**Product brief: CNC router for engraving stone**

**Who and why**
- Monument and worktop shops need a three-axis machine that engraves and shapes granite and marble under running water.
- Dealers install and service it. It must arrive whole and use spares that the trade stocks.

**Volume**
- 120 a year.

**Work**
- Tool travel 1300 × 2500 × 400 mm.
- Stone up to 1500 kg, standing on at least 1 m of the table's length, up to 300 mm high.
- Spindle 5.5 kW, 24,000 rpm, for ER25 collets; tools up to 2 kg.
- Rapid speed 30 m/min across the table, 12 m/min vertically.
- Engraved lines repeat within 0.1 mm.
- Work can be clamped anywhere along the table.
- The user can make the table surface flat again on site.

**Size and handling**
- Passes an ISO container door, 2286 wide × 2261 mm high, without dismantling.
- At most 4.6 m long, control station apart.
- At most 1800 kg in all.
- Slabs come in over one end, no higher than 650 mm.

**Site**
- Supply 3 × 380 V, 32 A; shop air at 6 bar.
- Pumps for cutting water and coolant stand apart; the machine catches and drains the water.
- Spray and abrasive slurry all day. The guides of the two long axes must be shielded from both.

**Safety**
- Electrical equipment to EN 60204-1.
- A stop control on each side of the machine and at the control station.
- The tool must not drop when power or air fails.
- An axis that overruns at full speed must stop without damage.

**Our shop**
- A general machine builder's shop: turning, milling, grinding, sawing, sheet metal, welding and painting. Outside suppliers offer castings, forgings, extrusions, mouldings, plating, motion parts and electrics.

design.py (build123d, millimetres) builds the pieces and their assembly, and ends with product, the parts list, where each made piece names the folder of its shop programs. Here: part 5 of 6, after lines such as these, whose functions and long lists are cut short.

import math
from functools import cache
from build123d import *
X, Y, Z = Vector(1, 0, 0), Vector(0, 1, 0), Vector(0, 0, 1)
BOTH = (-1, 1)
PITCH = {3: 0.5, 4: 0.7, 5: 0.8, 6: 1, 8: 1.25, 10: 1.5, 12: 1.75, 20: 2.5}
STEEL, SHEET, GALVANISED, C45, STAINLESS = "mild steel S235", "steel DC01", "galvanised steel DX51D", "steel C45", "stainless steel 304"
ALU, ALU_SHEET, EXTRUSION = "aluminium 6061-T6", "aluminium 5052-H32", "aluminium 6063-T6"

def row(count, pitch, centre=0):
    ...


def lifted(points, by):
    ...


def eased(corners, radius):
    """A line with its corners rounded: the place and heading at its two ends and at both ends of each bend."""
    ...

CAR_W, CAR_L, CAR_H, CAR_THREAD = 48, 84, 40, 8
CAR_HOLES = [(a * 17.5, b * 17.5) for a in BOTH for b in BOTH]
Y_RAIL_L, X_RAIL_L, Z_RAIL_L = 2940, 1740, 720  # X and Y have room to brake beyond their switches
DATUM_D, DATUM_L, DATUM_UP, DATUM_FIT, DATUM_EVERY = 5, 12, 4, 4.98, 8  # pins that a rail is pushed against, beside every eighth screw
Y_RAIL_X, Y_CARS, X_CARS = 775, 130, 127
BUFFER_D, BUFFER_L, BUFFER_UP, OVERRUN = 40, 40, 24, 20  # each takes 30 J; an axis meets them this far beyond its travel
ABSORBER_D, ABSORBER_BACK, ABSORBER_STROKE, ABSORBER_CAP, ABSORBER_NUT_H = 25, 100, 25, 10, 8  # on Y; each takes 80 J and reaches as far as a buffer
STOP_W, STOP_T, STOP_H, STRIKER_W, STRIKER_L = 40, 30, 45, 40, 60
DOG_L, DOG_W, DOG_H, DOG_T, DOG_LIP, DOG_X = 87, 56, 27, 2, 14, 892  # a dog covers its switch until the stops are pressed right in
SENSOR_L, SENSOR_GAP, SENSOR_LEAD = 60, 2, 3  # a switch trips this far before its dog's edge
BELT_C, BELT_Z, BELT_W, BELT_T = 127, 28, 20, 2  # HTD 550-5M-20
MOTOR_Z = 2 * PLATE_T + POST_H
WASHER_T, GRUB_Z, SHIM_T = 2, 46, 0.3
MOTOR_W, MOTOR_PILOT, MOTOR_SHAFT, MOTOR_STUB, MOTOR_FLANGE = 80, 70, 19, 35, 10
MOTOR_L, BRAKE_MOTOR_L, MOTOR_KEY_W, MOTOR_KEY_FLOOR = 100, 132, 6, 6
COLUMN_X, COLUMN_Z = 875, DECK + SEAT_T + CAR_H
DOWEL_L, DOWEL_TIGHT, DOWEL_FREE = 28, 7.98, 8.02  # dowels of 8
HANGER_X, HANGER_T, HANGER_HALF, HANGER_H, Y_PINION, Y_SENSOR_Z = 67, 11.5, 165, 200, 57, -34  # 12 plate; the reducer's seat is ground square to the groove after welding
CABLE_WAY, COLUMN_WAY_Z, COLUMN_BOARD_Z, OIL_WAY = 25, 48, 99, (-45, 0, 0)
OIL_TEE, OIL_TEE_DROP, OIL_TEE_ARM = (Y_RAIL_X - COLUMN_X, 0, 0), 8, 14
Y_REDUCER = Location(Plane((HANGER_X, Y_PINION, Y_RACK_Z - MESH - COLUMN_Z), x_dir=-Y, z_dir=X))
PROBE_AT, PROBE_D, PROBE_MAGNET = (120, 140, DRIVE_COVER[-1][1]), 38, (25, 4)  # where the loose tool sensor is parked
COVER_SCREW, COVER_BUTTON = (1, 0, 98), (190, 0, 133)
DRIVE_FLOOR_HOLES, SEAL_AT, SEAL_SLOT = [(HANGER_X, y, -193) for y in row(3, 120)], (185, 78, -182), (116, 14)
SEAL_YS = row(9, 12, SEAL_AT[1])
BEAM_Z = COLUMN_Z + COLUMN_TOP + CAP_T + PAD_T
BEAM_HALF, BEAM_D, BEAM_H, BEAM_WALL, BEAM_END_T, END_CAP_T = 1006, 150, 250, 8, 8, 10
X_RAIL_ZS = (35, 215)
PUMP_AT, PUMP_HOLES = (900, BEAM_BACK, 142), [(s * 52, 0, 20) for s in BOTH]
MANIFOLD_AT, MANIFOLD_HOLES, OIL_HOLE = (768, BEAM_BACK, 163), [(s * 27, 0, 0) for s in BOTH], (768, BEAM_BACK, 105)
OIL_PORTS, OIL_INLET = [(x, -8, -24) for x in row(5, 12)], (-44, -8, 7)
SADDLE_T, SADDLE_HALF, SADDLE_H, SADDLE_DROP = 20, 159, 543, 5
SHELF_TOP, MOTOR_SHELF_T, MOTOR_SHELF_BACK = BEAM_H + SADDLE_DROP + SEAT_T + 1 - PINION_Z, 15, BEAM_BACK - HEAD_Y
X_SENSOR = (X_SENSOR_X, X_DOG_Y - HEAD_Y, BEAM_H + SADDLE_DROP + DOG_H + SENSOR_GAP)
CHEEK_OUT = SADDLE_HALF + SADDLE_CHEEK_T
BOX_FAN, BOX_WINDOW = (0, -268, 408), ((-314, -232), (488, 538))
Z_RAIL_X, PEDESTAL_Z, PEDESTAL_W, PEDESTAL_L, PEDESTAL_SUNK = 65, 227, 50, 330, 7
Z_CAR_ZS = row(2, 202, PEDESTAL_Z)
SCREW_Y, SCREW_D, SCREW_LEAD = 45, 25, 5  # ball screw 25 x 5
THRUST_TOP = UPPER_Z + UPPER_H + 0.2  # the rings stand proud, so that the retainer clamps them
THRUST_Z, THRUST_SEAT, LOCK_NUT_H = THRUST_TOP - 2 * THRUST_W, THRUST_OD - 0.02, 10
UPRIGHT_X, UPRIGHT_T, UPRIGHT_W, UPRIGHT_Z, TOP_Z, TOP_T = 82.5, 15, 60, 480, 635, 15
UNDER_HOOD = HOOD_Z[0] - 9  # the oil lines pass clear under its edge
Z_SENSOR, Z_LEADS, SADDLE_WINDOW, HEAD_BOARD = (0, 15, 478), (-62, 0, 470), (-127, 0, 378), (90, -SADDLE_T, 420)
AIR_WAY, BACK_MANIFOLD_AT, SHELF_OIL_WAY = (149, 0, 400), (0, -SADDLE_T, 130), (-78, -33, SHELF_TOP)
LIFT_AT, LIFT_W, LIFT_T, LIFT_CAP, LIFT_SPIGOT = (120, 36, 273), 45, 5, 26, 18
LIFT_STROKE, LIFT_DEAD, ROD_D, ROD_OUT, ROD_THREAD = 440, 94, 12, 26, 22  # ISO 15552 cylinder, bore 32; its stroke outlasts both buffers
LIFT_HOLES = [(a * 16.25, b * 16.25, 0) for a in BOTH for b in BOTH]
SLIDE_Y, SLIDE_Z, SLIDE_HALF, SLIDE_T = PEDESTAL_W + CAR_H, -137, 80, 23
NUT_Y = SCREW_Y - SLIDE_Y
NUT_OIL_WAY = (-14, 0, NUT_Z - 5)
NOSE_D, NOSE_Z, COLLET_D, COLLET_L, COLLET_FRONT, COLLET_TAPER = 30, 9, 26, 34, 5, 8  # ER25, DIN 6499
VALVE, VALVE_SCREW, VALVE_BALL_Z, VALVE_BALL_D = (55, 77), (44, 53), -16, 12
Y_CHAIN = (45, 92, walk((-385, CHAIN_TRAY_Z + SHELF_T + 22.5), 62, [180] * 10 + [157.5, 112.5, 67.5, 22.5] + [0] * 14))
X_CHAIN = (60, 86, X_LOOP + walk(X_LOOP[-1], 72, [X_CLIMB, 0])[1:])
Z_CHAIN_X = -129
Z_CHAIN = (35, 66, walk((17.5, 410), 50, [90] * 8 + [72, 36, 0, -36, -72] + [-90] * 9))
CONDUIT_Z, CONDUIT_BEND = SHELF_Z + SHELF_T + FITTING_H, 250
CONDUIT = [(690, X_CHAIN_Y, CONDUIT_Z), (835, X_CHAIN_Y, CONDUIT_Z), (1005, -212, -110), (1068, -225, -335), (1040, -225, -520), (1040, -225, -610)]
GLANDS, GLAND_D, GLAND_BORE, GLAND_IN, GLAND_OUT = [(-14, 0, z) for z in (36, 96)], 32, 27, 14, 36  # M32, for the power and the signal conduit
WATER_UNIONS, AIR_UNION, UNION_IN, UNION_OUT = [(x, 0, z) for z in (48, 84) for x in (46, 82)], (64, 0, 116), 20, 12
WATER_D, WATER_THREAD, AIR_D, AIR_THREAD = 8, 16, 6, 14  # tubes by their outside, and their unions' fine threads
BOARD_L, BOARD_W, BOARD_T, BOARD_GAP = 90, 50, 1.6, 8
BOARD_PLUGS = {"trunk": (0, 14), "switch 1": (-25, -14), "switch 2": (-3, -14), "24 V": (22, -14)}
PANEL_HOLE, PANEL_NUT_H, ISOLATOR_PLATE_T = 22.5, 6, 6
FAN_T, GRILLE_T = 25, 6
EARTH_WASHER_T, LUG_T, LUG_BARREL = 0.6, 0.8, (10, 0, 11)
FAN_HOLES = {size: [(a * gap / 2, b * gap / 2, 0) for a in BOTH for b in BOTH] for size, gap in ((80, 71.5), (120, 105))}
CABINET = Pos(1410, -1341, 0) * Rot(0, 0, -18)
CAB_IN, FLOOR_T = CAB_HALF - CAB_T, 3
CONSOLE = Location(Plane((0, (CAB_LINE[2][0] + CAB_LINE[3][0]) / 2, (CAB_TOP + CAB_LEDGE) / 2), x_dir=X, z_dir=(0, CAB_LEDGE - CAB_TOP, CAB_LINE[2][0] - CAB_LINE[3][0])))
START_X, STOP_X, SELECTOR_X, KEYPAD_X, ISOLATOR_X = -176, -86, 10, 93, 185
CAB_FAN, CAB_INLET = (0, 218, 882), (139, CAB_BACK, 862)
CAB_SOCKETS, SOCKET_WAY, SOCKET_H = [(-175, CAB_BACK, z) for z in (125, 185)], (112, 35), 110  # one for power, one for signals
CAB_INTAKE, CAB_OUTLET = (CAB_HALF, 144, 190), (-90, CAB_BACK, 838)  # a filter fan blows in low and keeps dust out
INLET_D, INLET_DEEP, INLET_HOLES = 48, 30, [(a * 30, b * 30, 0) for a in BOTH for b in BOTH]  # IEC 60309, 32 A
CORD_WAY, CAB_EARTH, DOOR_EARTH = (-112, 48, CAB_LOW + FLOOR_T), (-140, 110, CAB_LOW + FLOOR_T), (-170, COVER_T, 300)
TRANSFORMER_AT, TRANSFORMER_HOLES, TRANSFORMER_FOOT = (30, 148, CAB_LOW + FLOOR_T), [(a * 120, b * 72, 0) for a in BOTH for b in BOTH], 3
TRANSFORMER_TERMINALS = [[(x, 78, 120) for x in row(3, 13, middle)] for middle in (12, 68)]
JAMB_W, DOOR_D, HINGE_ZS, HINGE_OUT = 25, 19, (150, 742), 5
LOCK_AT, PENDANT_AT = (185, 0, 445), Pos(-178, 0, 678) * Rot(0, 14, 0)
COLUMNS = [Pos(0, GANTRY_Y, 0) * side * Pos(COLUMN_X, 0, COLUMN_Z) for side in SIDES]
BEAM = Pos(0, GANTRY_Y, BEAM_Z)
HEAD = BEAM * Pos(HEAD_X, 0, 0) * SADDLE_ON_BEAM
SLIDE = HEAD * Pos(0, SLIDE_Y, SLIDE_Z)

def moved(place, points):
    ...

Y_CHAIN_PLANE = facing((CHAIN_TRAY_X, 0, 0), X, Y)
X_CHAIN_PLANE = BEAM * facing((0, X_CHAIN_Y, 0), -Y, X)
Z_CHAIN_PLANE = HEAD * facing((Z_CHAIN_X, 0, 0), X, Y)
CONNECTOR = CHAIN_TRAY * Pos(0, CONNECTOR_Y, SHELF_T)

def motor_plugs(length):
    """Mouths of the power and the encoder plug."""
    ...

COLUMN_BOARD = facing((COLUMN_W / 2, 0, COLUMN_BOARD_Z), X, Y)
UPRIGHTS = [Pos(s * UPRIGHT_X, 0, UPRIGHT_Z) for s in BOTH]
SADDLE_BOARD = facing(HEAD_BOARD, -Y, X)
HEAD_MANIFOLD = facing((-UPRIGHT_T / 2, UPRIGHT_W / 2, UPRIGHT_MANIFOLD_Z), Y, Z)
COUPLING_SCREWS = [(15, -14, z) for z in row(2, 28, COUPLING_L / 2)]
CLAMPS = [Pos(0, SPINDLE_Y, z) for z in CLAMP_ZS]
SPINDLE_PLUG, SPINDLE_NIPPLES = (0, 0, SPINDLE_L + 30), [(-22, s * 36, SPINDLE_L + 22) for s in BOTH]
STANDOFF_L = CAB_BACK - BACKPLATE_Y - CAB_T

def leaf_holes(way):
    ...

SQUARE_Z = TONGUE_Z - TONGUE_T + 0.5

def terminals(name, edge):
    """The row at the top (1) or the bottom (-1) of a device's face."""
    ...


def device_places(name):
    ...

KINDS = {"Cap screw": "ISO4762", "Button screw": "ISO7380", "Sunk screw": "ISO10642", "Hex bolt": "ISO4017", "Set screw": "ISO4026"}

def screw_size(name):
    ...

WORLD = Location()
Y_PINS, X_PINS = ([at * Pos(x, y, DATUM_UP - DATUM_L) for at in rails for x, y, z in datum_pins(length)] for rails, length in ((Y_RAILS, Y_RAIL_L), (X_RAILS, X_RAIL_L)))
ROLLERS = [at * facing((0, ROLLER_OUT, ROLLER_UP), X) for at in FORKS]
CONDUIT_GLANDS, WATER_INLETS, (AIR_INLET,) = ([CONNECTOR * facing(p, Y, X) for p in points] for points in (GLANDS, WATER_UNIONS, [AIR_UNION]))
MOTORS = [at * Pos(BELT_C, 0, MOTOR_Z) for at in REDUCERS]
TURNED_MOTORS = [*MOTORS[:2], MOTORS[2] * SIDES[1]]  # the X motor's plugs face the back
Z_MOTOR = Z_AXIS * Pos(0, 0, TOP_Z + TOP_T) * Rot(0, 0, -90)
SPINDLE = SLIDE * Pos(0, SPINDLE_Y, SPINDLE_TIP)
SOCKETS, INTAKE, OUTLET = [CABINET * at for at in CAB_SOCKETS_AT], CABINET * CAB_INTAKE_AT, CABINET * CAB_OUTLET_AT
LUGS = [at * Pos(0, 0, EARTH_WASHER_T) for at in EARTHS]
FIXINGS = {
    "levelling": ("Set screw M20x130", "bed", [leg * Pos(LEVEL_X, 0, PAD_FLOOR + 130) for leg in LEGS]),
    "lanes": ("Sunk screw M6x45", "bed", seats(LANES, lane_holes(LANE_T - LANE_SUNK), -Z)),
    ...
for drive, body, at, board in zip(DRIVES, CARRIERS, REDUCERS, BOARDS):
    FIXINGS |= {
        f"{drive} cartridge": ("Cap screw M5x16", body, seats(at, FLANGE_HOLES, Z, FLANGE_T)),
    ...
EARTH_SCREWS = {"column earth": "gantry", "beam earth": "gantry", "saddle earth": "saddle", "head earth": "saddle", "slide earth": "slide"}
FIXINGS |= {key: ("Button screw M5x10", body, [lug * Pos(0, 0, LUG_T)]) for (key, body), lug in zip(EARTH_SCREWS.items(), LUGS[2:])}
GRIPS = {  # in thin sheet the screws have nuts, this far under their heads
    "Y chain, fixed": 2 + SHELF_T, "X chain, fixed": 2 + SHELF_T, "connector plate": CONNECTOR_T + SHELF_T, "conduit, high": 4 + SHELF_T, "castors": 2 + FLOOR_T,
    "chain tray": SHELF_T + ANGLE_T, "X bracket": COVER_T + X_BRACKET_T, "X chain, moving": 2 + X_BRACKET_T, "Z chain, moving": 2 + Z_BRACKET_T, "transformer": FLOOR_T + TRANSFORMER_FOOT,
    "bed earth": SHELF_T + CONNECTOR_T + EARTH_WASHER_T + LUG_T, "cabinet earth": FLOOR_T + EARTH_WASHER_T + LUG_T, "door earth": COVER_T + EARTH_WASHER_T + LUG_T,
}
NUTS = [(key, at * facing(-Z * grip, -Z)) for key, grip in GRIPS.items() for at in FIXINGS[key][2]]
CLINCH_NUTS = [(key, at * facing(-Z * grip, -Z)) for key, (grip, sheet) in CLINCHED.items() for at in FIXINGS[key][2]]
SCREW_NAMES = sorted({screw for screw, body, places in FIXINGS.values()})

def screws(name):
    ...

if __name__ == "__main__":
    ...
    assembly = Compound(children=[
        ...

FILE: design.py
        *screws("Cap screw M8x60"),  # Cap screw M8x60
        *screws("Cap screw M12x35"),  # Cap screw M12x35
        *screws("Hex bolt M10x85"),  # Hex bolt M10x85
        *screws("Set screw M6x6"),  # Set screw M6x6
        *screws("Set screw M6x10"),  # Set screw M6x10
        *screws("Set screw M20x130"),  # Set screw M20x130
        *screws("Sunk screw M6x45"),  # Sunk screw M6x45
    ])

    # ======== Cables and hoses
    POWER, ENCODER, SIGNAL, LEAD, MAINS = (8, "#e07818 rubber"), (6, "#2f7d4a rubber"), (7, "#5c5f64 rubber"), (4, "black rubber"), (10, "black rubber")
    HOSE, AIR, OIL, CORD, EARTH = (WATER_D, "#3f7fd0 rubber"), (AIR_D, "#3f7fd0 rubber"), (4, "#d9d4c3 rubber"), (6, "black rubber"), (4, "#8fb832 rubber")
    FEED, MAIN_EARTH, SERVO_FEED = (5.3, "black rubber"), (5.3, "#8fb832 rubber"), (3.8, "black rubber")  # single cores of 6, 6 and 2.5 mm2
    STOP = (5, "#e0c020 rubber")  # four cores: two stop channels, out and back
    HARNESS = (34, "black rubber")  # a floor conduit
    CABLES = []

    def laid(body, place, corners, radius):
        return [[body, (place * Pos(p)).position, (place * Pos(way)).position - place.position] for p, way in eased(corners, radius)]

    def cable(kind, *runs):
        stations = [station for run in runs for station in run]
        CABLES.append({"d": kind[0], "finish": kind[1], "through": [a for a, b in zip(stations, [*stations[1:], None]) if not b or (a[1] - b[1]).length > 3]})

    def lead(kind, body, place, *corners):
        cable(kind, laid(body, place, corners, 3.3 * kind[0]))

    def onward(kind, run, body, place, reach, *corners):
        """Goes on from the end of a run: straight for reach, then round the corners."""
        start, ahead = moved(place.inverse(), [run[-1][1], run[-1][1] + run[-1][2] * reach])
        return run + laid(body, place, [start, ahead, *corners], 3.3 * kind[0])[1:]

    def lane(run, offset):
        """A cable beside the middle of a bundle; offset is where it lies at the start."""
        offset, stations, last = Vector(offset), [], run[0][2]
        for body, point, way in run:
            if last.cross(way).length > 1e-6:
                offset = offset.rotate(Axis((0, 0, 0), last.cross(way)), last.get_angle(way))
            stations.append([body, point + offset, last := way])
        return stations

    def chain_run(chain, plane, fixed, moving):
        """Through the middle of a chain's links, from its fixed end."""
        pins = moved(plane, chain[2])
        ways = [(b - a).normalized() for a, b in zip(pins, pins[1:])]
        bent = [i for i in range(1, len(ways) - 1) if (ways[i - 1] - ways[i + 1]).length > 1e-6]
        return [[fixed, pins[0], ways[0]], *[[fixed if ways[i].dot(ways[0]) > 0 else moving, (pins[i] + pins[i + 1]) / 2, ways[i]] for i in bent], [moving, pins[-1], ways[-1]]]

    def plug(board, name, out=7):
        """The top of a header, or a point above it."""
        return (board * Pos(*BOARD_PLUGS[name], BOARD_GAP + BOARD_T + out)).position

    def into(board, name, out=45):
        return plug(board, name, out), plug(board, name)

    def on_ring(radius, angle):
        return X.rotate(Axis.Y, -angle) * radius

    # ---- Two floor conduits bring the cables from the cabinet's plugs to the bed: one for power, one for signals
    FLOOR_RUNS, GLAND_RING = [], 8.3
    for gland, socket, (x, y, z), more in zip(CONDUIT_GLANDS, SOCKETS, CAB_SOCKETS, (0, 75)):
        inner, outer, hood, low = *moved(gland, [-Z * GLAND_IN, Z * GLAND_OUT]), moved(socket, [Z * SOCKET_H])[0], HARNESS[0] / 2
        corners = [outer + Y * (110 + more), (1230 + more, 60 + more, low), (1500 + more, -220 + more, low), *moved(CABINET, [(x + more, 680 + more, low), (x, 450 + more, z)]), hood]
        lead(HARNESS, "bed", WORLD, outer, *corners)
        FLOOR_RUNS.append(laid("bed", WORLD, [inner, *corners], 3.3 * HARNESS[0]))

    def from_cabinet(conduit, spot, run):
        """Comes unbroken from a plug's hood, through a floor conduit and its gland."""
        return [[body, point, -way] for body, point, way in reversed(lane(FLOOR_RUNS[conduit], spot))] + run

    POWER_SPOTS, SIGNAL_SPOTS = (iter([on_ring(GLAND_RING, 360 * i / n) for i in range(n)]) for n in (5, 7))

    def from_plug(kind, run):
        if kind is STOP:
            return from_cabinet(1, (0, 0, 0), run)
        return from_cabinet(0, next(POWER_SPOTS), run) if kind in (POWER, MAINS) else from_cabinet(1, next(SIGNAL_SPOTS), run)

    def from_union(at, run):
        return [["bed", moved(at, [-Z * UNION_IN])[0], -Y], *run]

    # ---- The trunk: Y chain, conduit, X chain, and into the motor box
    Y_RUN, X_RUN, Z_RUN = chain_run(Y_CHAIN, Y_CHAIN_PLANE, "bed", "gantry"), chain_run(X_CHAIN, X_CHAIN_PLANE, "gantry", "saddle"), chain_run(Z_CHAIN, Z_CHAIN_PLANE, "saddle", "slide")
    TRUNK_SIDE, TRUNK_RING, TRUNK_CORE = 18, 13, 4
    FOOT, CHAIN_END = Vector(CONDUIT[-1]), moved(BEAM.inverse(), [Y_RUN[-1][1] + X * TRUNK_SIDE])[0]
    TRUNK = (lane(Y_RUN, X * TRUNK_SIDE) + laid("gantry", BEAM, [CHAIN_END, CHAIN_END + Y * 35, (FOOT.X, FOOT.Y, CHAIN_END.Z), FOOT], 55)[1:]
             + laid("gantry", BEAM, CONDUIT[::-1], CONDUIT_BEND)[1:] + X_RUN)

    BOX_MOUTH = moved(HEAD.inverse(), [X_RUN[-1][1]])[0].X

    def to_motor(kind, run, reach, motor, length, *corners):
        mouth = Vector(motor_plugs(length)[kind is ENCODER])
        cable(kind, onward(kind, run, run[-1][0], WORLD, reach, *corners, *moved(motor, [mouth - Y * 3.7 * kind[0], mouth])))

    to_motor(POWER, from_plug(POWER, lane(TRUNK, on_ring(TRUNK_RING, 202.5))), 70, TURNED_MOTORS[2], MOTOR_L)
    to_motor(ENCODER, from_plug(ENCODER, lane(TRUNK, on_ring(TRUNK_CORE, 210))), 95, TURNED_MOTORS[2], MOTOR_L)
    for kind, spot, x, y in ((POWER, on_ring(TRUNK_RING, 337.5), -4, 7), (ENCODER, on_ring(TRUNK_CORE, 330), 5, -7)):
        hole = Vector(Z_LEADS) + (x, 0, 3)
        up = Vector(Z_LEADS[0], SCREW_Y - 2 + y, 0)
        to_motor(kind, from_plug(kind, lane(TRUNK, spot)), hole.X - BOX_MOUTH, Z_MOTOR, BRAKE_MOTOR_L,
                 *moved(HEAD, [(hole.X, -190, 520), (hole.X, -100, 520), hole - Y * 48, up + Z * hole.Z, up + Z * (TOP_Z + 20)]))
    cable(SIGNAL, onward(SIGNAL, from_plug(SIGNAL, lane(TRUNK, on_ring(TRUNK_RING, 292.5))), "saddle", HEAD, 260, *into(SADDLE_BOARD, "trunk", 70)))
    LIFT_PORT = Vector(LIFT_AT) + (0, LIFT_W / 2 + 14, 13)
    cable(AIR, onward(AIR, from_union(AIR_INLET, lane(TRUNK, on_ring(TRUNK_CORE, 90))), "saddle", HEAD, 330, Vector(AIR_WAY) - Y * 70, Vector(AIR_WAY) + Y * (LIFT_PORT.Y + 28), LIFT_PORT + Y * 28, LIFT_PORT))

    # ---- Spindle power, its coolant out and back, and the water for the two nozzles go on through the Z chain
    SPINDLE_TOPS = moved(SLIDE.inverse() * SPINDLE, [SPINDLE_PLUG, *SPINDLE_NIPPLES])
    VALVE_TOPS = moved(CLAMPS[0], [(s * VALVE[0], VALVE[1], 40) for s in BOTH])
    for i, (kind, inlet, angle, x, end) in enumerate(zip((MAINS, HOSE, HOSE, HOSE, HOSE), (None, 3, 2, 0, 1), (247.5, 67.5, 112.5, 157.5, 22.5), (-16, -6, 3, 12, 21), SPINDLE_TOPS + VALVE_TOPS)):
        run = lane(TRUNK, on_ring(TRUNK_RING, angle))
        run, x, low, drop = from_plug(kind, run) if inlet is None else from_union(WATER_INLETS[inlet], run), Z_CHAIN_X + x, SADDLE_WINDOW[2] - 4, 135 - 14 * i
        first_pin, last_pin = Z_CHAIN[2][0], Z_CHAIN[2][-1]
        run = onward(kind, run, "saddle", HEAD, x - BOX_MOUTH, (x, -190, 522), (x, -60, 522), (x, -60, low), (x, first_pin.X, low), (x, first_pin.X, first_pin.Y))
        cable(kind, onward(kind, run + lane(Z_RUN, X * (x - Z_CHAIN_X))[1:], "slide", SLIDE, drop, (end.X, end.Y, last_pin.Y - SLIDE_Z - drop), end))

    # ---- The Y motors and their boards; the left side's cables cross inside the beam
    OVER_COLUMN, BEAM_MID = Vector(135, 0, COLUMN_WAY_Z), BEAM_Z + BEAM_H / 2 - COLUMN_Z
    ACROSS = laid("gantry", COLUMNS[0], [OVER_COLUMN + (25, 40, -100), OVER_COLUMN, (0, 0, COLUMN_WAY_Z), (0, 0, BEAM_MID), (-2 * COLUMN_X, 0, BEAM_MID),
                                         (-2 * COLUMN_X, 0, COLUMN_WAY_Z), (-2 * COLUMN_X - 90, 0, COLUMN_WAY_Z)], 40)

    def across(i):
        return lane(ACROSS, (ACROSS[0][2].cross(X) * 6.5).rotate(Axis((0, 0, 0), ACROSS[0][2]), 90 * i))

    def through_seal(kind, run, way):
        """From the Y chain up into the right drive cover."""
        end, (x, y, z) = moved(COLUMNS[0].inverse(), [run[-1][1]])[0], (SEAL_AT[0], SEAL_YS[way], SEAL_AT[2])
        return onward(kind, run, "gantry", COLUMNS[0], y - end.Y, (x, y, end.Z), (x, y, z + 6))

    for i, (kind, xs, ways) in enumerate(((POWER, (-10, -22), (0, 4)), (ENCODER, (-10, -22), (1, 3)), (SIGNAL, (-22, -10), (5, 2)))):
        right, left = (through_seal(kind, from_plug(kind, lane(Y_RUN, (x, 0, 10 * (i - 1)))), way) for x, way in zip(xs, ways))
        beside = across(i)
        left = onward(kind, left, "gantry", WORLD, 20, beside[0][1] - ACROSS[0][2] * 35, beside[0][1]) + beside[1:]
        if kind is SIGNAL:
            cable(kind, onward(kind, right, "gantry", COLUMNS[0], plug(COLUMN_BOARD, "trunk").Z - SEAL_AT[2] - 6, *into(COLUMN_BOARD, "trunk", 75)))
            cable(kind, onward(kind, left, "gantry", COLUMNS[1], 55, *into(COLUMN_BOARD, "trunk", 65)))
        else:
            mouth = moved(Y_REDUCER * Pos(BELT_C, 0, MOTOR_Z), motor_plugs(MOTOR_L))[i]
            to_motor(kind, right, 20, MOTORS[0], MOTOR_L, *moved(COLUMNS[0], [(mouth.X, SEAL_YS[i], z) for z in (-100, mouth.Z + 3.7 * kind[0])]))
            to_motor(kind, left, mouth.X - 90, MOTORS[1], MOTOR_L)

    # ---- The stop cable goes to the right button, and on through the beam to the left one
    BUTTON = Vector(COVER_BUTTON) - Z * 42
    cable(STOP, onward(STOP, through_seal(STOP, from_plug(STOP, lane(Y_RUN, (-33, 0, 10))), 7), "gantry", COLUMNS[0], 190, BUTTON + (0, 5, -50), BUTTON + Y * 5))
    BESIDE = across(3)[1:]
    START, WAY = moved(COLUMNS[0].inverse(), [BESIDE[0][1]])[0], ACROSS[0][2]
    cable(STOP, onward(STOP, laid("gantry", COLUMNS[0], [BUTTON - Y * 5, BUTTON + (0, -5, -130), START - WAY * 45, START], 16)[:-1] + BESIDE, "gantry", COLUMNS[1], BUTTON.X - 90, BUTTON))

    # ---- An earth wire in each chain, so that no link is earthed through its guides' balls
    BED_LUG, CABINET_LUG, COLUMN_LUG, BEAM_LUG, SADDLE_LUG, HEAD_LUG, SLIDE_LUG, DOOR_LUG = (moved(at, [LUG_BARREL])[0] for at in LUGS)
    cable(MAIN_EARTH, onward(MAIN_EARTH, from_cabinet(0, (0, 0, 0), []), "bed", CONNECTOR, 16, moved(CONNECTOR.inverse(), [BED_LUG])[0]))
    Y_EARTH = lane(Y_RUN, X * -33)
    RISER = through_seal(EARTH, laid("bed", WORLD, [BED_LUG, (BED_LUG.X, BED_LUG.Y - 8, Y_EARTH[0][1].Z + 8), Y_EARTH[0][1] + Y * 30, Y_EARTH[0][1]], 13)[:-1] + Y_EARTH, 6)
    cable(EARTH, onward(EARTH, RISER, "gantry", WORLD, COLUMN_LUG.Z - RISER[-1][1].Z, COLUMN_LUG + X * 35, COLUMN_LUG))
    X_EARTH, Z_EARTH = lane(X_RUN, Y * -30), lane(Z_RUN, X * -25)
    START, END = X_EARTH[0][1], X_EARTH[-1][1]
    cable(EARTH, onward(EARTH, laid("gantry", WORLD, [BEAM_LUG, (BEAM_LUG.X, START.Y, BEAM_LUG.Z), (BEAM_LUG.X, START.Y, START.Z), START], 13)[:-1] + X_EARTH,
                        "saddle", WORLD, SADDLE_LUG.X - END.X, (SADDLE_LUG.X, END.Y, SADDLE_LUG.Z), SADDLE_LUG))
    START, END = Z_EARTH[0][1], Z_EARTH[-1][1]
    cable(EARTH, onward(EARTH, laid("saddle", WORLD, [HEAD_LUG, HEAD_LUG + Y * 24, START - Z * 30, START], 13)[:-1] + Z_EARTH,
                        "slide", WORLD, END.Z - SLIDE_LUG.Z, (END.X, SLIDE_LUG.Y + 22, SLIDE_LUG.Z), SLIDE_LUG + Y * 22, SLIDE_LUG))

    # ---- Short leads to the boards
    for column in COLUMNS:
        tail = Vector(DOG_X + SENSOR_GAP + SENSOR_L + 8 - COLUMN_X, 0, Y_SENSOR_Z)
        lead(LEAD, "gantry", column, tail, tail + X * 22, *into(COLUMN_BOARD, "switch 1", 32))
    PROBE_TAIL, (x, y, z) = Vector(PROBE_AT) + (0, PROBE_D / 2, 14), SEAL_AT  # its lead is coiled, and stretches to the spindle
    lead(LEAD, "gantry", COLUMNS[0], PROBE_TAIL, PROBE_TAIL + Y * 40, (x, PROBE_TAIL.Y + 40, z - 40), (x, SEAL_YS[8], z - 40), (x, SEAL_YS[8], 20), *into(COLUMN_BOARD, "switch 2", 55))
    X_TAIL, Z_TAIL, FAN_TAIL = Vector(X_SENSOR) + Z * (SENSOR_L + 8), Vector(Z_SENSOR) - Y * (SENSOR_L + 8), Vector(BOX_FAN) + (FAN_T - CHEEK_OUT, -58.5, 0)
    lead(LEAD, "saddle", HEAD, X_TAIL, X_TAIL + Z * 50, *into(SADDLE_BOARD, "switch 2"))
    lead(LEAD, "saddle", HEAD, Z_TAIL, Z_TAIL - Y * 24, *into(SADDLE_BOARD, "switch 1"))
    lead(LEAD, "saddle", HEAD, FAN_TAIL, FAN_TAIL + X * 240, *into(SADDLE_BOARD, "24 V", 60))
    PUMP, HOLE = Vector(PUMP_AT), Vector(OIL_HOLE)
    lead(LEAD, "gantry", WORLD, *moved(COLUMNS[0], [*into(COLUMN_BOARD, "24 V", 25)[::-1], (104, 8, COLUMN_WAY_Z - 3), (0, 8, COLUMN_WAY_Z - 3)]),
         *moved(BEAM, [(COLUMN_X, 8, HOLE.Z - 5), (HOLE.X, 8, HOLE.Z - 5), HOLE + (0, -30, -5), PUMP + (-70, -30, 25), PUMP + (-38, -30, 25)]))

    # ---- Oil: from the pump to the beam's manifold, then down each column to the Y guides, and along the X chain to two manifolds for the X guides, the Z guides and the ball nut.
    # Spare outlets are plugged; the racks are greased by hand.
    MANIFOLD, TEE = Vector(MANIFOLD_AT), Vector(OIL_TEE) - Z * OIL_TEE_DROP
    OUTLETS = lifted(OIL_PORTS, MANIFOLD)
    lead(OIL, "gantry", BEAM, PUMP + (-48, -45, 55), PUMP + (-62, -45, 55), MANIFOLD + (58, -8, 7), MANIFOLD + (44, -8, 7))
    for outlet, s, column in zip(OUTLETS[3:0:-2], (1, -1), COLUMNS):
        inside = HOLE + (s * 3.5, 0, 2)
        lead(OIL, "gantry", WORLD, *moved(BEAM, [outlet, inside - Y * 8, (inside.X, 0, inside.Z), (s * COLUMN_X, 0, inside.Z)]),
             *moved(column, [(0, 0, 200), Vector(OIL_WAY) + Z * 100, Vector(OIL_WAY) - Z * OIL_TEE_DROP, TEE + X * OIL_TEE_ARM]))
        for way in (Y, -Y):
            lead(OIL, "gantry", column, TEE + way * OIL_TEE_ARM, TEE + way * (Y_CARS - CAR_L / 2))

    def oil_to_head(offset, *corners):
        run = lane(X_RUN, offset)
        mouth = moved(BEAM.inverse(), [run[0][1]])[0]
        return laid("gantry", BEAM, [*corners, mouth + (30, 0, 25), mouth + X * 15, mouth], 13)[:-1] + run

    BACK_MANIFOLD, (x, y, z) = Vector(BACK_MANIFOLD_AT), SHELF_OIL_WAY
    cable(OIL, onward(OIL, oil_to_head((0, 30, 10), OUTLETS[4], OUTLETS[4] - Z * 20, OUTLETS[4] + (-15, -40, -20)), "saddle", HEAD, -32 - BOX_MOUTH,
                      (-32, -75, 505), (-32, -75, 445), (x, y, z + 40), (x, y, BACK_MANIFOLD.Z + OIL_INLET[2]), BACK_MANIFOLD + OIL_INLET))
    for s, inner, outer in zip(BOTH, OIL_PORTS[1::2], OIL_PORTS[::4]):
        inner, outer = lifted([inner, outer], BACK_MANIFOLD)
        low, high = (Vector(s * (X_CARS - CAR_L / 2), -SADDLE_T - 4, z + SADDLE_DROP) for z in X_RAIL_ZS)
        lead(OIL, "saddle", HEAD, inner, (inner.X, inner.Y, low.Z), low)
        lead(OIL, "saddle", HEAD, outer, outer - Z * 20, (s * 52, high.Y, outer.Z - 20), (s * 52, high.Y, high.Z), high)
    HEAD_INLET, *HEAD_OUTLETS = moved(UPRIGHTS[1] * HEAD_MANIFOLD, [OIL_INLET, *OIL_PORTS])
    cable(OIL, onward(OIL, oil_to_head(Y * 30, OUTLETS[0], OUTLETS[0] - Z * 30), "saddle", HEAD, 155,
                      (-50, -100, 510), Vector(Z_LEADS) + (0, -45, -7), Vector(Z_LEADS) + (0, 8, -7), (-30, 8, 420), (HEAD_INLET.X, 8, 420), HEAD_INLET - Z * 60, HEAD_INLET))

    def round_upright(outlet, x, y):
        z = min(outlet.Z, UNDER_HOOD)
        return outlet, outlet - Y * 20, (x, outlet.Y - 20, z), (x, y, z)

    for outlet, (s, z, y) in zip(HEAD_OUTLETS[1:], [(s, z, y) for z, y in zip(Z_CAR_ZS, (65, 71)) for s in BOTH]):
        nipple, x = Vector(s * Z_RAIL_X, PEDESTAL_W + 8, z + CAR_L / 2), s * (UPRIGHT_X + 11)
        lead(OIL, "saddle", HEAD, *round_upright(outlet, x, y), (x, y, nipple.Z + 30), nipple + Z * 30, nipple)
    Z_OIL, NUT_OIL = lane(Z_RUN, X * 27.5), Vector(NUT_OIL_WAY)
    START, END = moved(HEAD.inverse(), [Z_OIL[0][1]])[0], moved(SLIDE.inverse(), [Z_OIL[-1][1]])[0]
    cable(OIL, onward(OIL, laid("saddle", HEAD, [*round_upright(HEAD_OUTLETS[0], -UPRIGHT_X - 11, 46), (START.X, 46, 440), (START.X, 46, START.Z - 20), START - Z * 20, START], 13)[:-1] + Z_OIL,
                      "slide", SLIDE, END.Z - NUT_OIL.Z - 40, (NUT_OIL.X, END.Y, NUT_OIL.Z + 40), NUT_OIL + Y * (SLIDE_T + 22), NUT_OIL + Y * (NUT_Y + 24)))

    # ---- In the cabinet, wires run behind the door from terminal to terminal
    def terminal(name, edge, i, copy=0):
        return [moved(device_places(name)[copy], terminals(name, edge))[i]]

    def behind_panel(x):
        end, corner = moved(CONSOLE, [(x, 0, ISOLATOR_PLATE_T * (x == ISOLATOR_X) - 42), (x, 0, -72)])
        return [end, corner, Vector(x, corner.Y, 795)]

    def socket_pin(socket, i):
        return [Vector(CAB_SOCKETS[socket]) + (row(7, 14)[i], -12, 0)]

    def winding(side, i):
        top = Vector(TRANSFORMER_AT) + TRANSFORMER_TERMINALS[side][i]
        return [top, top + Z * 32]

    def wire(kind, start, end):
        y = 32 + 3 * (len(CABLES) % 5)
        lead(kind, "bed", CABINET, *start, (start[-1].X, y, start[-1].Z), (end[-1].X, y, end[-1].Z), *end[::-1])

    # The three phases, core by core
    INLET_BACK = Vector(CAB_INLET) - Y * INLET_DEEP
    for i, shift in enumerate(row(3, 6)):
        side = moved(CONSOLE, [(ISOLATOR_X - 8, shift, -30)])[0]
        lead(FEED, "bed", CABINET, INLET_BACK + (6, 0, shift), (INLET_BACK.X + 6, side.Y, side.Z), side)
        wire(FEED, lifted(behind_panel(ISOLATOR_X), X * shift), terminal("Breaker", 1, i))
        wire(FEED, terminal("Breaker", -1, i), terminal("Residual current breaker", -1, i))
        wire(FEED, terminal("Residual current breaker", 1, i), terminal("Mains filter", 1, i))
        wire(FEED, terminal("Mains filter", -1, i), terminal("Contactor", 1, i, 1))
        wire(FEED, terminal("Contactor", -1, i, 1), terminal("Contactor", 1, i))
        wire(FEED, terminal("Contactor", -1, i), terminal("Inverter", 1, 8 + i))
        wire(FEED, terminal("Contactor", -1, i), terminal("Drive breaker", 1, i))
        wire(SERVO_FEED, terminal("Drive breaker", -1, i), winding(0, i))
        wire(SERVO_FEED, winding(1, i), terminal("Servo breaker", 1, i))
        wire(SERVO_FEED, terminal("Servo breaker", -1, i), terminal("Terminal strip", 1, 4 + i))
    for i in range(2):
        wire(FEED, terminal("Mains filter", -1, i), terminal("Control breaker", 1, i))
        wire(SERVO_FEED, terminal("Inverter", 1, 3 + i), terminal("Braking resistor", 1, 4 + 3 * i))
    wire(CORD, terminal("Control breaker", -1, 0), terminal("Power supply", 1, 0))
    wire(MAINS, terminal("Inverter", -1, 5), socket_pin(0, 4))
    for i in range(4):
        wire(POWER, terminal("Terminal strip", 1, i), terminal("Servo drive", 1, 0, i))
        wire(LEAD, terminal("Controller", 1, i), terminal("Servo drive", -1, 3, i))
        wire(POWER, terminal("Servo drive", -1, 0, i), socket_pin(0, i))
        wire(ENCODER, terminal("Servo drive", -1, 2, i), socket_pin(1, i))
        wire(LEAD, terminal("Safety relay", 1, 0), terminal("Servo drive", 1, 3, i))
    # 24 V and the controls
    wire(SIGNAL, terminal("Controller", -1, 4), socket_pin(1, 5))
    wire(LEAD, terminal("Power supply", -1, 0), terminal("Controller", 1, 7))
    wire(LEAD, terminal("Power supply", -1, 2), terminal("Terminal strip", 1, 10))
    wire(LEAD, terminal("Controller", -1, 0), terminal("Inverter", -1, 10))
    wire(LEAD, behind_panel(KEYPAD_X), terminal("Inverter", 1, 1))
    wire(LEAD, behind_panel(SELECTOR_X), terminal("Terminal strip", 1, 9))
    for s in BOTH:
        frame = Vector(CAB_FAN) + (s * (CAB_IN - FAN_T), 0, -38.5)
        wire(LEAD, [frame, frame - X * s * 18, Vector(frame.X - s * 18, frame.Y, 800)], terminal("Power supply", 1, 2))
    FAN_TOP = Vector(CAB_INTAKE) + (-45, 0, 85)
    wire(LEAD, [FAN_TOP, FAN_TOP + Z * 25], terminal("Terminal strip", 1, 10))
    # The stop circuit
    wire(LEAD, terminal("Terminal strip", 1, 8), terminal("Safety relay", -1, 0))
    wire(STOP, behind_panel(STOP_X), terminal("Safety relay", 1, 1))
    wire(STOP, socket_pin(1, 6), terminal("Safety relay", -1, 1))
    wire(STOP, terminal("Terminal strip", 1, 11), terminal("Safety relay", -1, 2))
    wire(LEAD, terminal("Terminal strip", 1, 11), terminal("Controller", -1, 6))
    wire(LEAD, behind_panel(START_X), terminal("Safety relay", 1, 2))
    wire(LEAD, terminal("Safety relay", 1, 0), terminal("Inverter", 1, 0))
    wire(LEAD, terminal("Safety relay", 1, 2), terminal("Controller", -1, 2))
    for i in range(2):
        wire(STOP, terminal("Safety relay", -1, 2), terminal("Contactor", 1, 3, i))
    # The Z brake
    wire(LEAD, terminal("Terminal strip", 1, 7), terminal("Brake relay", 1, 1))
    wire(LEAD, terminal("Safety relay", -1, 0), terminal("Brake relay", 1, 0))
    wire(LEAD, terminal("Servo drive", -1, 1, 3), terminal("Brake relay", -1, 1))
    wire(LEAD, terminal("Brake relay", -1, 0), socket_pin(0, 6))
    # Earth: the lower row of the terminal strip is the bar
    STUD, DOOR_STUD, BAR = *moved(CABINET.inverse(), [CABINET_LUG, DOOR_LUG]), terminal("Terminal strip", -1, 0)[0]
    EARTH_PIN = INLET_BACK - X * 12
    wire(MAIN_EARTH, [EARTH_PIN, EARTH_PIN - Y * 30, Vector(EARTH_PIN.X, EARTH_PIN.Y - 30, 795)], terminal("Terminal strip", -1, 11))
    wire(MAIN_EARTH, [STUD, STUD + Z * 20], terminal("Terminal strip", -1, 1))
    wire(MAIN_EARTH, terminal("Terminal strip", -1, 2), socket_pin(0, 5))
    wire(MAIN_EARTH, terminal("Terminal strip", -1, 3), terminal("Inverter", -1, 7))
    wire(MAIN_EARTH, terminal("Terminal strip", -1, 4), terminal("Mains filter", -1, 4))
    CORE = Vector(TRANSFORMER_AT) + (-70, -80, 105)
    wire(EARTH, [CORE, CORE + Z * 45], terminal("Terminal strip", -1, 5))
    cable(EARTH, laid("door", CABINET, [DOOR_STUD, DOOR_STUD + Y * 14, DOOR_STUD + (0, 14, 70)], 13), laid("bed", CABINET, [(-95, 26, 370), (-95, 26, BAR.Z), (BAR.X, 26, BAR.Z), BAR], 13))
    CORD_TAIL, CORD_HOLE, CORD_END = moved(PENDANT_AT, [(0, -15, -115), (0, -15, -190)]), Vector(CORD_WAY), terminal("Terminal strip", 1, 11)[0]
    cable(CORD, laid("door", CABINET, [*CORD_TAIL, (-200, -15, 300)], 100),
          laid("bed", CABINET, [(-200, -15, 120), (-200, -15, 30), CORD_HOLE - Z * 43, CORD_HOLE + Z * 70, (CORD_END.X, 30, CORD_END.Z), CORD_END], 22))

    # ======== The product
    def each(name, *numbers):
        """Copies by number; one number n alone means 1 to n."""
        return [f"{name}-{i}" for i in (range(1, numbers[0] + 1) if len(numbers) == 1 else numbers)]

    def one(*names):
        return [f"{name}-1" for name in names]

    def span(name, first, count):
        return [f"{name}-{i}" for i in range(first, first + count)]

    def fixing(key):
        screw, body, places = FIXINGS[key]
        before = sum(len(v[2]) for v in list(FIXINGS.values())[:list(FIXINGS).index(key)] if v[0] == screw)
        return span(screw, before + 1, len(places))

    def axis(place):
        return Plane(place).z_dir

    def put(names, way, travel=100):
        return {"put": [names] if isinstance(names, str) else names, "from": [round(v, 4) for v in way], "travel": travel}

    def via(names, *moves):
        return {"put": [names] if isinstance(names, str) else names, "path": [[round(v, 2) for v in move] for move in moves]}

    def nuts_of(key):
        return [f"Nut-{i}" for i, (owner, at) in enumerate(NUTS, 1) if owner == key]

    def clinched(key):
        return [f"Clinch nut-{i}" for i, (owner, at) in enumerate(CLINCH_NUTS, 1) if owner == key]

    def press_in(*keys):
        return [put(clinched(key), -axis(FIXINGS[key][2][0]), 12) for key in keys]

    def lug_of(key):
        return [f"{name}-{EARTHED.index(key) + 1}" for name in ("Earth washer", "Earth lug") if key in EARTHED]

    def screw_in(*keys):
        """One step for each direction that the screws of a set come from, with its lug and its nuts, if it has them."""
        steps = []
        for key in keys:
            lug = [put(name, axis(LUGS[EARTHED.index(key)]), 40) for name in lug_of(key)]
            if key not in GRIPS:
                steps += lug
            ways = {}
            for name, place in zip(fixing(key), FIXINGS[key][2]):
                ways.setdefault(tuple(round(v, 4) + 0 for v in axis(place)), []).append(name)
            steps += [put(names, way, screw_size(FIXINGS[key][0])[2] + 8) for way, names in ways.items()]
            if key in GRIPS:
                steps += [*lug, put(nuts_of(key), -axis(FIXINGS[key][2][0]), 12)]
        return steps

    def group(name, steps, way=None, travel=100):
        """Built aside, then brought in from way."""
        return [{"group": name, "steps": steps}, put("@" + name, way or Z, travel)]

    def first(*names):
        return {"put": list(names)}

    def wound(name):
        return {"put": [name], "in_place": "wound"}

    def welds(a, b):
        return [[p, q, "weld"] for p in ([a] if isinstance(a, str) else a) for q in ([b] if isinstance(b, str) else b)]

    def made(material, finish, *names):
        return {name: {"folder": name.lower().replace(" ", "_"), "material": material, "finish": finish} for name in names}

    def bought(what, material, finish, grams, *threads):
        return {"bought": what, "material": material, "finish": finish, "grams": grams, **({"threads": [t for some in threads for t in some]} if threads else {})}

    def stock_screw(name):
        """Short button screws clamp only sheet or a washer, and the sunk ones PVC: these are bought with a dry nylon patch on the thread."""
        kind, d, length = screw_size(name)
        locked = kind == "Sunk screw" or (kind == "Button screw" and length <= 12)
        return f"{KINDS[kind]} M{d}x{length}" + " with nylon locking patch DIN 267-28" * locked

    def thread(points, way, d, depth, pitch=None, male=False):
        return [{"male": male, "d": d, "pitch": pitch or PITCH[d], "from": Vector(p), "to": Vector(p) + way * depth} for p in points]

    def hinge(name, on, place):
        return {"name": name, "type": "hinge", "on": on, "moves": name, "at": place.position, "axis": axis(place)}

    BLACK, BLUE, WHITE = "#1e2022 paint", "#0a62d8 paint", "#eceef0 paint"
    GUIDE, RACK_SET, SCREW_SET = "linear guide HGH25CA", "helical rack and pinion set, module 1.5, 30 teeth", "ball screw SFU2505 with nut, ends machined"
    SERVO, BRAKE_SERVO = "AC servo motor 230 V 750 W, 2.4 Nm, 17-bit encoder", "AC servo motor 230 V 750 W, 2.4 Nm, 17-bit encoder, 24 V brake"
    SPINDLE_UNIT, CYLINDER = "water-cooled spindle motor 380 V 5.5 kW, 24000 rpm, ER25", "air cylinder ISO 15552, 32 x 440"
    THRUST_BEARING = "angular contact ball bearing 7204 B-2RS, sealed, matched for pairing, 20 x 47 x 14"
    TOUCH_PAD = "tool height sensor with foot magnet and coiled lead, 24 V, IP67"
    Y_WAY_COVER, X_WAY_COVER = (f"way cover bellows with stiff end flanges, {name} axis" for name in "YX")
    LEFT_HOSE, RIGHT_HOSE = (f"jointed coolant hose 1/4 with valve, {length} long, friction joints" for length in (300, 280))
    EARTHED = ["bed earth", "cabinet earth", *EARTH_SCREWS, "door earth"]
    STEM = thread([(0, 0, 0)], -Z, 22, 16, 1.5, male=True)

    pieces = {
        **made(STEEL, BLACK, "Side beam", "Far end beam", "Near end beam", "Portal plate", "Portal strip", "Leg web", "Foot skirt", "Foot plate", "Tie", "Bearer", "Y rail seat", "Y rack seat",
               "Tray arm", "Column shoe", "Column tube", "Rib cheek", "Rib back", "Gusset cheek", "Gusset back", "Column cap", "Hanger", "Beam tube", "Beam pad", "Beam end", "X rail seat",
               "X rack seat", "Roller fork", "Chain arm", "Saddle cheek", "Z chain bracket", "Stop block", "Y stop block"),
        **made(STEEL, "zinc steel", "Levelling pad", "Striker", "Switch dog", "X dog", "Z flag", "Bellows rest", "Bellows frame", "X bellows frame", "Connector plate", "Bearing retainer",
               "Cylinder bracket", "Lock tongue"),
        **made(SHEET, BLACK, "Access plate"),
        **made(SHEET, BLUE, "Bellows ledge", "Corner box A", "Corner box B", "Corner plate", "Chain tray", "Drive cover", "Drive cover end", "Beam strip", "Chain shelf", "Motor box",
               "Left box side", "Right box side", "X chain bracket", "Hood", "Spindle guard", "Drive floor", "Box hatch", "Chain keeper"),
        **made(SHEET, WHITE, "Cabinet back", "Cabinet top", "Left cabinet side", "Right cabinet side", "Cabinet floor", "Door jamb", "Door sill", "Cabinet door"),
        **made(GALVANISED, "zinc steel", "Backplate"),
        **made(STAINLESS, "stainless steel", "Near tray", "Middle tray", "Far tray", "Loading apron", "Drain spigot", "Roller axle"),
        **made(EXTRUSION, "aluminium", "Slot profile", "Edge profile"),
        **made(ALU_SHEET, BLUE, "End cap"),
        **made("PVC", "#55575e plastic", "Table lane", "Left lane", "Right lane"),
        **made("PA6", "black plastic", "Loading roller"),
        **made(ALU, "aluminium", "Reducer plate", "Motor plate", "Motor post", "Motor shelf", "Pedestal", "Lower block", "Upper block", "Top plate", "Nut block", "Lift arm", "Upright"),
        **made(ALU, "#1b1c1f anodised", "Saddle", "Slide", "Spindle clamp"),
        **made(C45, "blackened steel", "Bearing cartridge", "Pinion shaft"),
        **made("FR4", "green", "Junction board"),
        **{name: bought(GUIDE, "steel", "steel", round(3.2 * length)) for name, length in (("Y rail", Y_RAIL_L), ("X rail", X_RAIL_L), ("Z rail", Z_RAIL_L))},
        "Carriage": bought(GUIDE, "steel", "steel", 510, thread([(x, y, CAR_H) for x, y in CAR_HOLES], -Z, 6, CAR_THREAD)),
        "Y rack": bought(RACK_SET, "steel", "blackened steel", 7700),
        "X rack": bought(RACK_SET, "steel", "blackened steel", 4200),
        "Pinion": bought(RACK_SET, "steel", "blackened steel", 270),
        "Ball screw": bought(SCREW_SET, "steel", "steel", 2100, thread([(0, 0, THRUST_TOP)], Z, 20, 14, 1, male=True)),
        "Ball nut": bought(SCREW_SET, "steel", "steel", 400),
        "Lock nut": bought("precision lock nut M20x1 with locking screw", "steel", "blackened steel", 35, thread([(0, 0, 0)], Z, 20, LOCK_NUT_H, 1)),
        "Coupling": bought("clamp disc coupling 48 x 60, bores 17 and 19", "aluminium", "aluminium", 240, thread(lifted(COUPLING_SCREWS, Y * 15), Y, 5, 16)),
        **dict.fromkeys(("Bearing inner", "Bearing outer"), {"bought": "BEARING 6004"}),
        "Thrust bearing inner": bought(THRUST_BEARING, "steel", "steel", 45),
        "Thrust bearing outer": bought(THRUST_BEARING, "steel", "steel", 65),
        "Key": bought("parallel key DIN 6885 A 5 x 5 x 16", "steel", "steel", 3),
        "End washer": bought("washer DIN 440, 6.6 x 22 x 2", "steel", "zinc steel", 5),
        "Shoe washer": bought("washer DIN 7349, 6.4 x 17 x 3", "steel", "zinc steel", 4.6),
        "Bearing shim": bought("shim ring DIN 988, 30 x 42 x 0.3", "steel", "steel", 1.6),
        "Rivet nut": {**bought("closed-end rivet nut M6 with a seal under its large head", "stainless steel", "stainless steel", 10, thread([(0, 0, -10)], -Z, 6, 11)), "set": True},
        "Large pulley": bought("timing pulley HTD 90-5M-20, bore 16, keyed", "steel", "blackened steel", 1400),
        "Small pulley": bought("timing pulley HTD 18-5M-20, bore 19", "steel", "blackened steel", 100, *(thread([way * (MOTOR_SHAFT / 2) + Z * (GRUB_Z - BELT_Z)], way, 6, 7) for way in (X, Y))),
        "Belt": bought("timing belt HTD 550-5M-20", "rubber", "black rubber", 40),
        "Servo motor": bought(SERVO, "aluminium", "aluminium", 2850),
        "Servo shaft": bought(SERVO, "steel", "steel", 145),
        "Brake servo motor": bought(BRAKE_SERVO, "aluminium", "aluminium", 3500),
        "Brake servo shaft": bought(BRAKE_SERVO, "steel", "steel", 145),
        "Spindle": bought(SPINDLE_UNIT, "stainless steel", "stainless steel", 22200),
        "Spindle shaft": bought(SPINDLE_UNIT, "steel", "steel", 700, thread([(0, 0, NOSE_Z)], Z, NOSE_D, 18, 1, male=True)),
        "Collet": bought("collet ER25, 6 mm", "steel", "steel", 85),
        "Collet nut": bought("collet nut ER25 M, M30x1", "steel", "blackened steel", 50, thread([(0, 0, 20)], -Z, NOSE_D, 14, 1)),
        "Balance cylinder": bought(CYLINDER, "aluminium", "aluminium", 1100, thread(LIFT_HOLES, Z, 6, 16)),
        "Cylinder rod": bought(CYLINDER, "steel", "chrome", 480, thread([(0, 0, 0)], -Z, 10, ROD_THREAD, 1.25, male=True)),
        **{name: bought(what, "acetal (POM)", "#232a8c plastic", grams) for name, what, grams in
           (("Left valve", LEFT_HOSE, 20), ("Left nozzle", LEFT_HOSE, 40), ("Right valve", RIGHT_HOSE, 20), ("Right nozzle", RIGHT_HOSE, 38))},
        **dict.fromkeys(("Near bellows", "Far bellows"), bought(Y_WAY_COVER, "fabric", "#121314 fabric", 1850)),
        **dict.fromkeys(("Left bellows", "Right bellows"), bought(X_WAY_COVER, "fabric", "#121314 fabric", 1600)),
        "Bellows flange": bought(Y_WAY_COVER, "PVC", "#121314 plastic", 33),
        "X bellows flange": bought(X_WAY_COVER, "PVC", "#121314 plastic", 43),
        **{f"{name} chain": {**bought(f"cable drag chain {size}, ends with tie combs", "PA6", "#1b1b1d plastic", grams), "flexible": True} for name, size, grams in
           (("Y", "38 x 85, R80", 1900), ("X", "45 x 75, R75", 3400), ("Z", "28 x 57, R80", 900))},
        "Conduit": bought("flexible conduit AD42 with flanged fittings", "PA6", "black plastic", 190),
        "Conduit fitting": bought("flexible conduit AD42 with flanged fittings", "PA6", "black plastic", 35),
        "End buffer": bought("cellular polyurethane buffer 40 x 40, M8, 30 J", "TPU", "#c9b47a rubber", 45, thread([(0, 0, 0)], -Z, 8, 14, male=True)),
        "Shock absorber": bought("hydraulic shock absorber M25x1.5, stroke 25, 80 J, for 150 to 400 kg at 0.5 m/s", "steel", "blackened steel", 300,
                                 thread([(0, 0, BUFFER_L - ABSORBER_CAP - ABSORBER_STROKE)], -Z, ABSORBER_D, ABSORBER_BACK, 1.5, male=True)),
        "Absorber nut": bought("shock absorber lock nut M25x1.5", "steel", "blackened steel", 25, thread([(0, 0, 0)], Z, ABSORBER_D, ABSORBER_NUT_H, 1.5)),
        "Buffer": bought("rubber buffer 15 x 15, M4", "rubber", "black rubber", 6, thread([(0, 0, 0)], -Z, 4, 8, male=True)),
        "Long buffer": bought("rubber buffer 15 x 20, M4", "rubber", "black rubber", 7, thread([(0, 0, 0)], -Z, 4, 8, male=True)),
        "Cable seal": bought("membrane grommet, nine ways", "rubber", "black rubber", 10),
        "Cover seal": bought("self-adhesive closed-cell EPDM sponge strip 10 x 6", "foam", "black rubber", 5),
        "Door gasket": bought("self-adhesive closed-cell EPDM sponge door seal 15 x 25", "foam", "black rubber", 130),
        **{name: bought("edge trim for 1.5 sheet", "rubber", "black rubber", grams) for name, grams in (("Box trim", 5), ("Guard trim", 8))},
        "Hose clip": bought("worm drive hose clip 32-50", "stainless steel", "stainless steel", 25),
        "Tool sensor": bought(TOUCH_PAD, "stainless steel", "stainless steel", 285),
        "Sensor magnet": bought(TOUCH_PAD, "steel", "nickel", 15),

        "Home switch": bought("inductive switch M12, 24 V, NPN, range 4 mm", "brass", "nickel", 40, thread([(0, 0, 0)], Z, 12, SENSOR_L, 1, male=True)),
        "Oil pump": bought("timed oil lubricator 24 V 20 W, 1 litre", "aluminium", "#d9dcdf paint", 1500),
        "Oil tank": bought("timed oil lubricator 24 V 20 W, 1 litre", "PC", "#2c2527 plastic", 200),
        "Oil manifold": bought("oil metering manifold, five ways", "brass", "brass", 210),
        "Oil tee": bought("oil tee for 4 mm tube, on an M5 stud", "brass", "brass", 22, thread([(0, 0, 0)], Z, 5, 8, male=True)),
        "Harness socket": bought("heavy-duty connector 24B with hood, IP65, 24 poles of 16 A and earth, 500 V", "aluminium", "grey paint", 560),
        "Signal socket": bought("heavy-duty connector 24B with hood, IP65, 64 poles of 10 A, 250 V", "aluminium", "grey paint", 560),
        "Conduit gland": bought("conduit gland M32x1.5 for AD34 with a multi-cable sealing insert, IP66", "brass", "nickel", 150, thread([(0, 0, 0)], -Z, GLAND_D, GLAND_IN, 1.5, male=True)),
        "Conduit nut": bought("gland lock nut M32x1.5", "brass", "nickel", 38, thread([(0, 0, 0)], Z, GLAND_D, 7, 1.5)),
        **{name: bought(f"push-in bulkhead union for tube of {d} outside, M{size}x1", "brass", "nickel", grams, thread([(0, 0, 0)], -Z, size, UNION_IN - 3, 1, male=True))
           for name, d, size, grams in (("Bulkhead fitting", WATER_D, WATER_THREAD, 35), ("Air fitting", AIR_D, AIR_THREAD, 28))},
        "Earth washer": bought("toothed lock washer DIN 6798 A 5.3", "steel", "zinc steel", 0.3),
        "Earth lug": bought("angled ring terminal M5, 6 mm2", "copper", "tin", 2),
        "Board spacer": bought("spacer 3.2 x 6 x 8", "PA6", "white plastic", 0.2),
        "Stop button": bought("emergency stop button 22 mm, 2 NC", "PA6", "#d5281e plastic", 55, STEM),
        "Start button": bought("lit push button 22 mm, 24 V", "PA6", "#14a878 plastic", 40, STEM),
        "Selector": bought("selector switch 22 mm, 230 V 5 A", "PA6", "black plastic", 40, STEM),
        "Keypad": bought("inverter keypad, 22 mm mounting", "ABS", "#c9ccd0 plastic", 60, STEM),
        "Isolator": bought("main switch 400 V 32 A, 22 mm mounting", "PA6", "#e2361a plastic", 150, STEM),
        "Mains inlet": bought("flanged appliance inlet IEC 60309, 400 V 32 A, five poles", "PA6", "#c0281e plastic", 180),
        "Transformer": bought("three-phase autotransformer 400 V to 230 V, 5 kVA", "steel", "grey paint", 20000),
        "Gland nut": bought("gland lock nut M12x1.5", "PA6", "black plastic", 0.5, thread([(0, 0, 0)], Z, 12, 5, 1.5)),
        "Isolator plate": bought("main switch front plate 64 x 64", "PA6", "#f2cf1c plastic", 20),
        "Pendant magnet": bought("neodymium disc magnet 36 x 5", "steel", "nickel", 38),
        "Legend ring": bought("legend ring 22 x 46", "PVC", "#f2cf1c plastic", 2),
        "Panel nut": bought("panel nut M22x1.5", "PA6", "black plastic", 2, thread([(0, 0, 0)], Z, 22, PANEL_NUT_H, 1.5)),
        "Head fan": bought("fan 120 mm, 24 V 4 W", "PBT-GF30", "black plastic", 160, thread(FAN_HOLES[120], -Z, 4, FAN_T)),
        "Cabinet fan": bought("fan 80 mm, 24 V 3 W", "PBT-GF30", "black plastic", 85, thread(FAN_HOLES[80], -Z, 4, FAN_T)),
        "Head grille": bought("fan grille 120", "ABS", "black plastic", 45),
        "Cabinet grille": bought("fan grille 80 with filter mat", "ABS", "#30343a plastic", 22),
        "Filter fan": bought("filter fan 204 x 204 with mat, IP54, 24 V 19 W, 170 m3/h", "ABS", "#d7d9d6 plastic", 950),
        "Outlet filter": bought("outlet filter 204 x 204 with mat, IP54", "ABS", "#d7d9d6 plastic", 280),
        "Castor fork": bought("swivel castor 50 with brake", "steel", "zinc steel", 110),
        "Castor wheel": bought("swivel castor 50 with brake", "PA6", "#2c3038 plastic", 45),
        "Fixed leaf": bought("cabinet hinge 40 x 36", "zinc", "black paint", 22),
        "Door leaf": bought("cabinet hinge 40 x 36", "zinc", "black paint", 20, thread(leaf_holes(-1), -X, 4, HINGE_OUT)),
        "Lock body": bought("quarter-turn cabinet lock with detent", "zinc", "#2c3038 paint", 120, STEM),
        "Lock core": bought("quarter-turn cabinet lock with detent", "zinc", "#2c3038 paint", 55, thread([(0, 0, SQUARE_Z)], Z, 5, 10)),
        "Pendant": bought("DSP pendant with stop button (2 NC) and magnetic back, 24 V", "ABS", "#353a48 plastic", 450),
        **{name: bought(what, "ABS", finish, grams) for name, what, finish, grams in (
            ("Servo drive", "servo drive 230 V 750 W, 5.5 A, 17 A peak", "#2b2d31 plastic", 1100), ("Inverter", "frequency inverter 380 V 7.5 kW, 17 A", "#2b2d31 plastic", 4200),
            ("Power supply", "power supply 400 V to 24 V 5 A", "aluminium", 600), ("Controller", "DSP motion controller base unit 24 V", "#3a4a66 plastic", 450),
            ("Breaker", "circuit breaker 3P C32", "white plastic", 330), ("Contactor", "contactor 3P 32 A with mirror contact, coil 24 V", "grey plastic", 530),
            ("Drive breaker", "circuit breaker 3P D10", "white plastic", 330), ("Control breaker", "circuit breaker 2P C6", "white plastic", 220),
            ("Servo breaker", "circuit breaker 3P C16", "white plastic", 330), ("Residual current breaker", "residual current breaker 4P 40 A, type B, 30 mA", "white plastic", 450),
            ("Safety relay", "safety relay 24 V, two channels, instant and delayed contacts", "#f2cf1c plastic", 380), ("Brake relay", "relay 24 V 6 A with diode, on its socket", "grey plastic", 80),
            ("Braking resistor", "braking resistor 75 ohm 200 W in an aluminium case", "aluminium", 280),
            ("Mains filter", "low-leakage mains filter 3 x 400 V 32 A", "aluminium", 900), ("Terminal strip", "terminal strip 32 A with earth bar", "grey plastic", 350))},
        **{name: {"bought": stock_screw(name), **({"finish": "stainless steel"} if name.startswith(("Button", "Sunk", "Hex", "Set screw M20")) else {})} for name in SCREW_NAMES},
        "Nut": {"bought": "ISO4032 M5"},
        "Roller nut": {"bought": "ISO7040 M10"},
        "Thin nut": {"bought": "ISO4035 M12x1"},
        "Water nut": {"bought": f"ISO4035 M{WATER_THREAD}x1"},
        "Air nut": {"bought": f"ISO4035 M{AIR_THREAD}x1"},
        "Foot nut": {"bought": "ISO4035 M20"},
        "Clinch nut": {"bought": "CLINCH M4"},
        "Cord gland": {"bought": "GLAND M12"},
        "Washer": {"bought": "ISO7089 M8"},
        "Dowel": {"bought": f"ISO2338 8x{DOWEL_L}"},
        "Datum pin": {"bought": f"ISO2338 {DATUM_D}x{DATUM_L}"},
        "Standoff": {"bought": f"STANDOFF M4x{STANDOFF_L}"},
    }

    # The home switches and the shock absorbers screw into fine threads.
    pieces["Y stop block"]["threads"] = thread([(0, 0, BUFFER_UP)], Y, ABSORBER_D, STOP_T, 1.5)
    pieces["Hanger"]["threads"] = thread([(HANGER_X, 0, Y_SENSOR_Z)], -X, 12, HANGER_T, 1)
    pieces["Motor shelf"]["threads"] = thread([(*X_SENSOR[:2], SHELF_TOP)], -Z, 12, MOTOR_SHELF_T, 1)
    pieces["Saddle"]["threads"] = thread([(Z_SENSOR[0], 0, Z_SENSOR[2])], -Y, 12, SADDLE_T, 1)

    bodies = {
        "bed": [],
        "gantry": [*each("Carriage", 4), *each("Column shoe", 2), *each("Column tube", 2), *each("Rib cheek", 8), *each("Rib back", 4), *each("Gusset cheek", 4), *each("Gusset back", 2),
                   *each("Column cap", 2), *each("Hanger", 2), *each("Dowel", 2), *each("Drive cover", 2), *each("Drive cover end", 4), *span("Bellows frame", 5, 4), *span("Bellows flange", 5, 4), *each("Conduit fitting", 2),
                   *each("Beam pad", 2), *each("Beam end", 2), *each("X rail seat", 2), *each("X rail", 2), *each("End cap", 2), *each("Stop block", 2), *each("End buffer", 2),
                   *each("Striker", 4), *span("Datum pin", len(Y_PINS) + 1, len(X_PINS)), *each("X bellows frame", 1, 4), *each("X bellows flange", 1, 4), *each("Cover seal", 2), *one("Tool sensor", "Sensor magnet", "Access plate"),
                   *each("X dog", 2), *each("Home switch", 2), *each("Thin nut", 2), *each("Stop button", 2), *each("Panel nut", 2),
                   *one("Chain arm", "Conduit", "Beam tube", "X rack seat", "X rack", "Beam strip", "Chain shelf", "Oil pump", "Oil tank", "Oil manifold", "X chain"),
                   *each("Shoe washer", 16), *each("Oil tee", 2), *each("Drive floor", 2), *each("Cable seal", 2), *each("Near bellows", 2), *each("Far bellows", 2)],
        "saddle": [*span("Carriage", 5, 8), *each("Saddle cheek", 2), *each("Pedestal", 2), *each("Upright", 2), *each("Thrust bearing outer", 2), *span("Home switch", 3, 2),
                   *span("Thin nut", 3, 2), "Bearing outer-7", *span("Oil manifold", 2, 2), *one("Buffer", "Long buffer", "Box hatch", "Box trim", "Chain keeper"),
                   *span("Striker", 5, 2), *span("Dowel", 3, 4), *each("X bellows frame", 2, 3), *each("X bellows flange", 2, 3),
                   *one("Saddle", "Motor shelf", "Motor box", "Left box side", "Right box side", "Head fan", "Head grille", "X chain bracket", "Lower block", "Upper block", "Bearing retainer",
                        "Top plate", "Brake servo motor", "Hood", "Cylinder bracket", "Balance cylinder", "Z chain", "Left bellows", "Right bellows")],
        "slide": [*each("Z rail", 2), *each("Spindle clamp", 2),
                  *one("Slide", "Nut block", "Z flag", "Ball nut", "Spindle", "Left valve", "Right valve", "Spindle guard", "Guard trim", "Lift arm", "Cylinder rod", "Z chain bracket")],
        "left nozzle": one("Left nozzle"),
        "right nozzle": one("Right nozzle"),
        "spindle": one("Spindle shaft", "Collet", "Collet nut"),
        "ball screw": [*each("Thrust bearing inner", 2), "Bearing inner-7", *one("Ball screw", "Lock nut", "Coupling", "Brake servo shaft")],
        "door": [*each("Door leaf", 2), "Panel nut-8", *one("Cabinet door", "Door gasket", "Lock body", "Pendant", "Pendant magnet")],
        "latch": one("Lock core", "Lock tongue"),
        **{f"roller {i}": [f"Loading roller-{i}"] for i in range(1, len(ROLLERS) + 1)},
    }
    joins, joints, couples, reducer_steps, board_steps = [], [], [], [], []
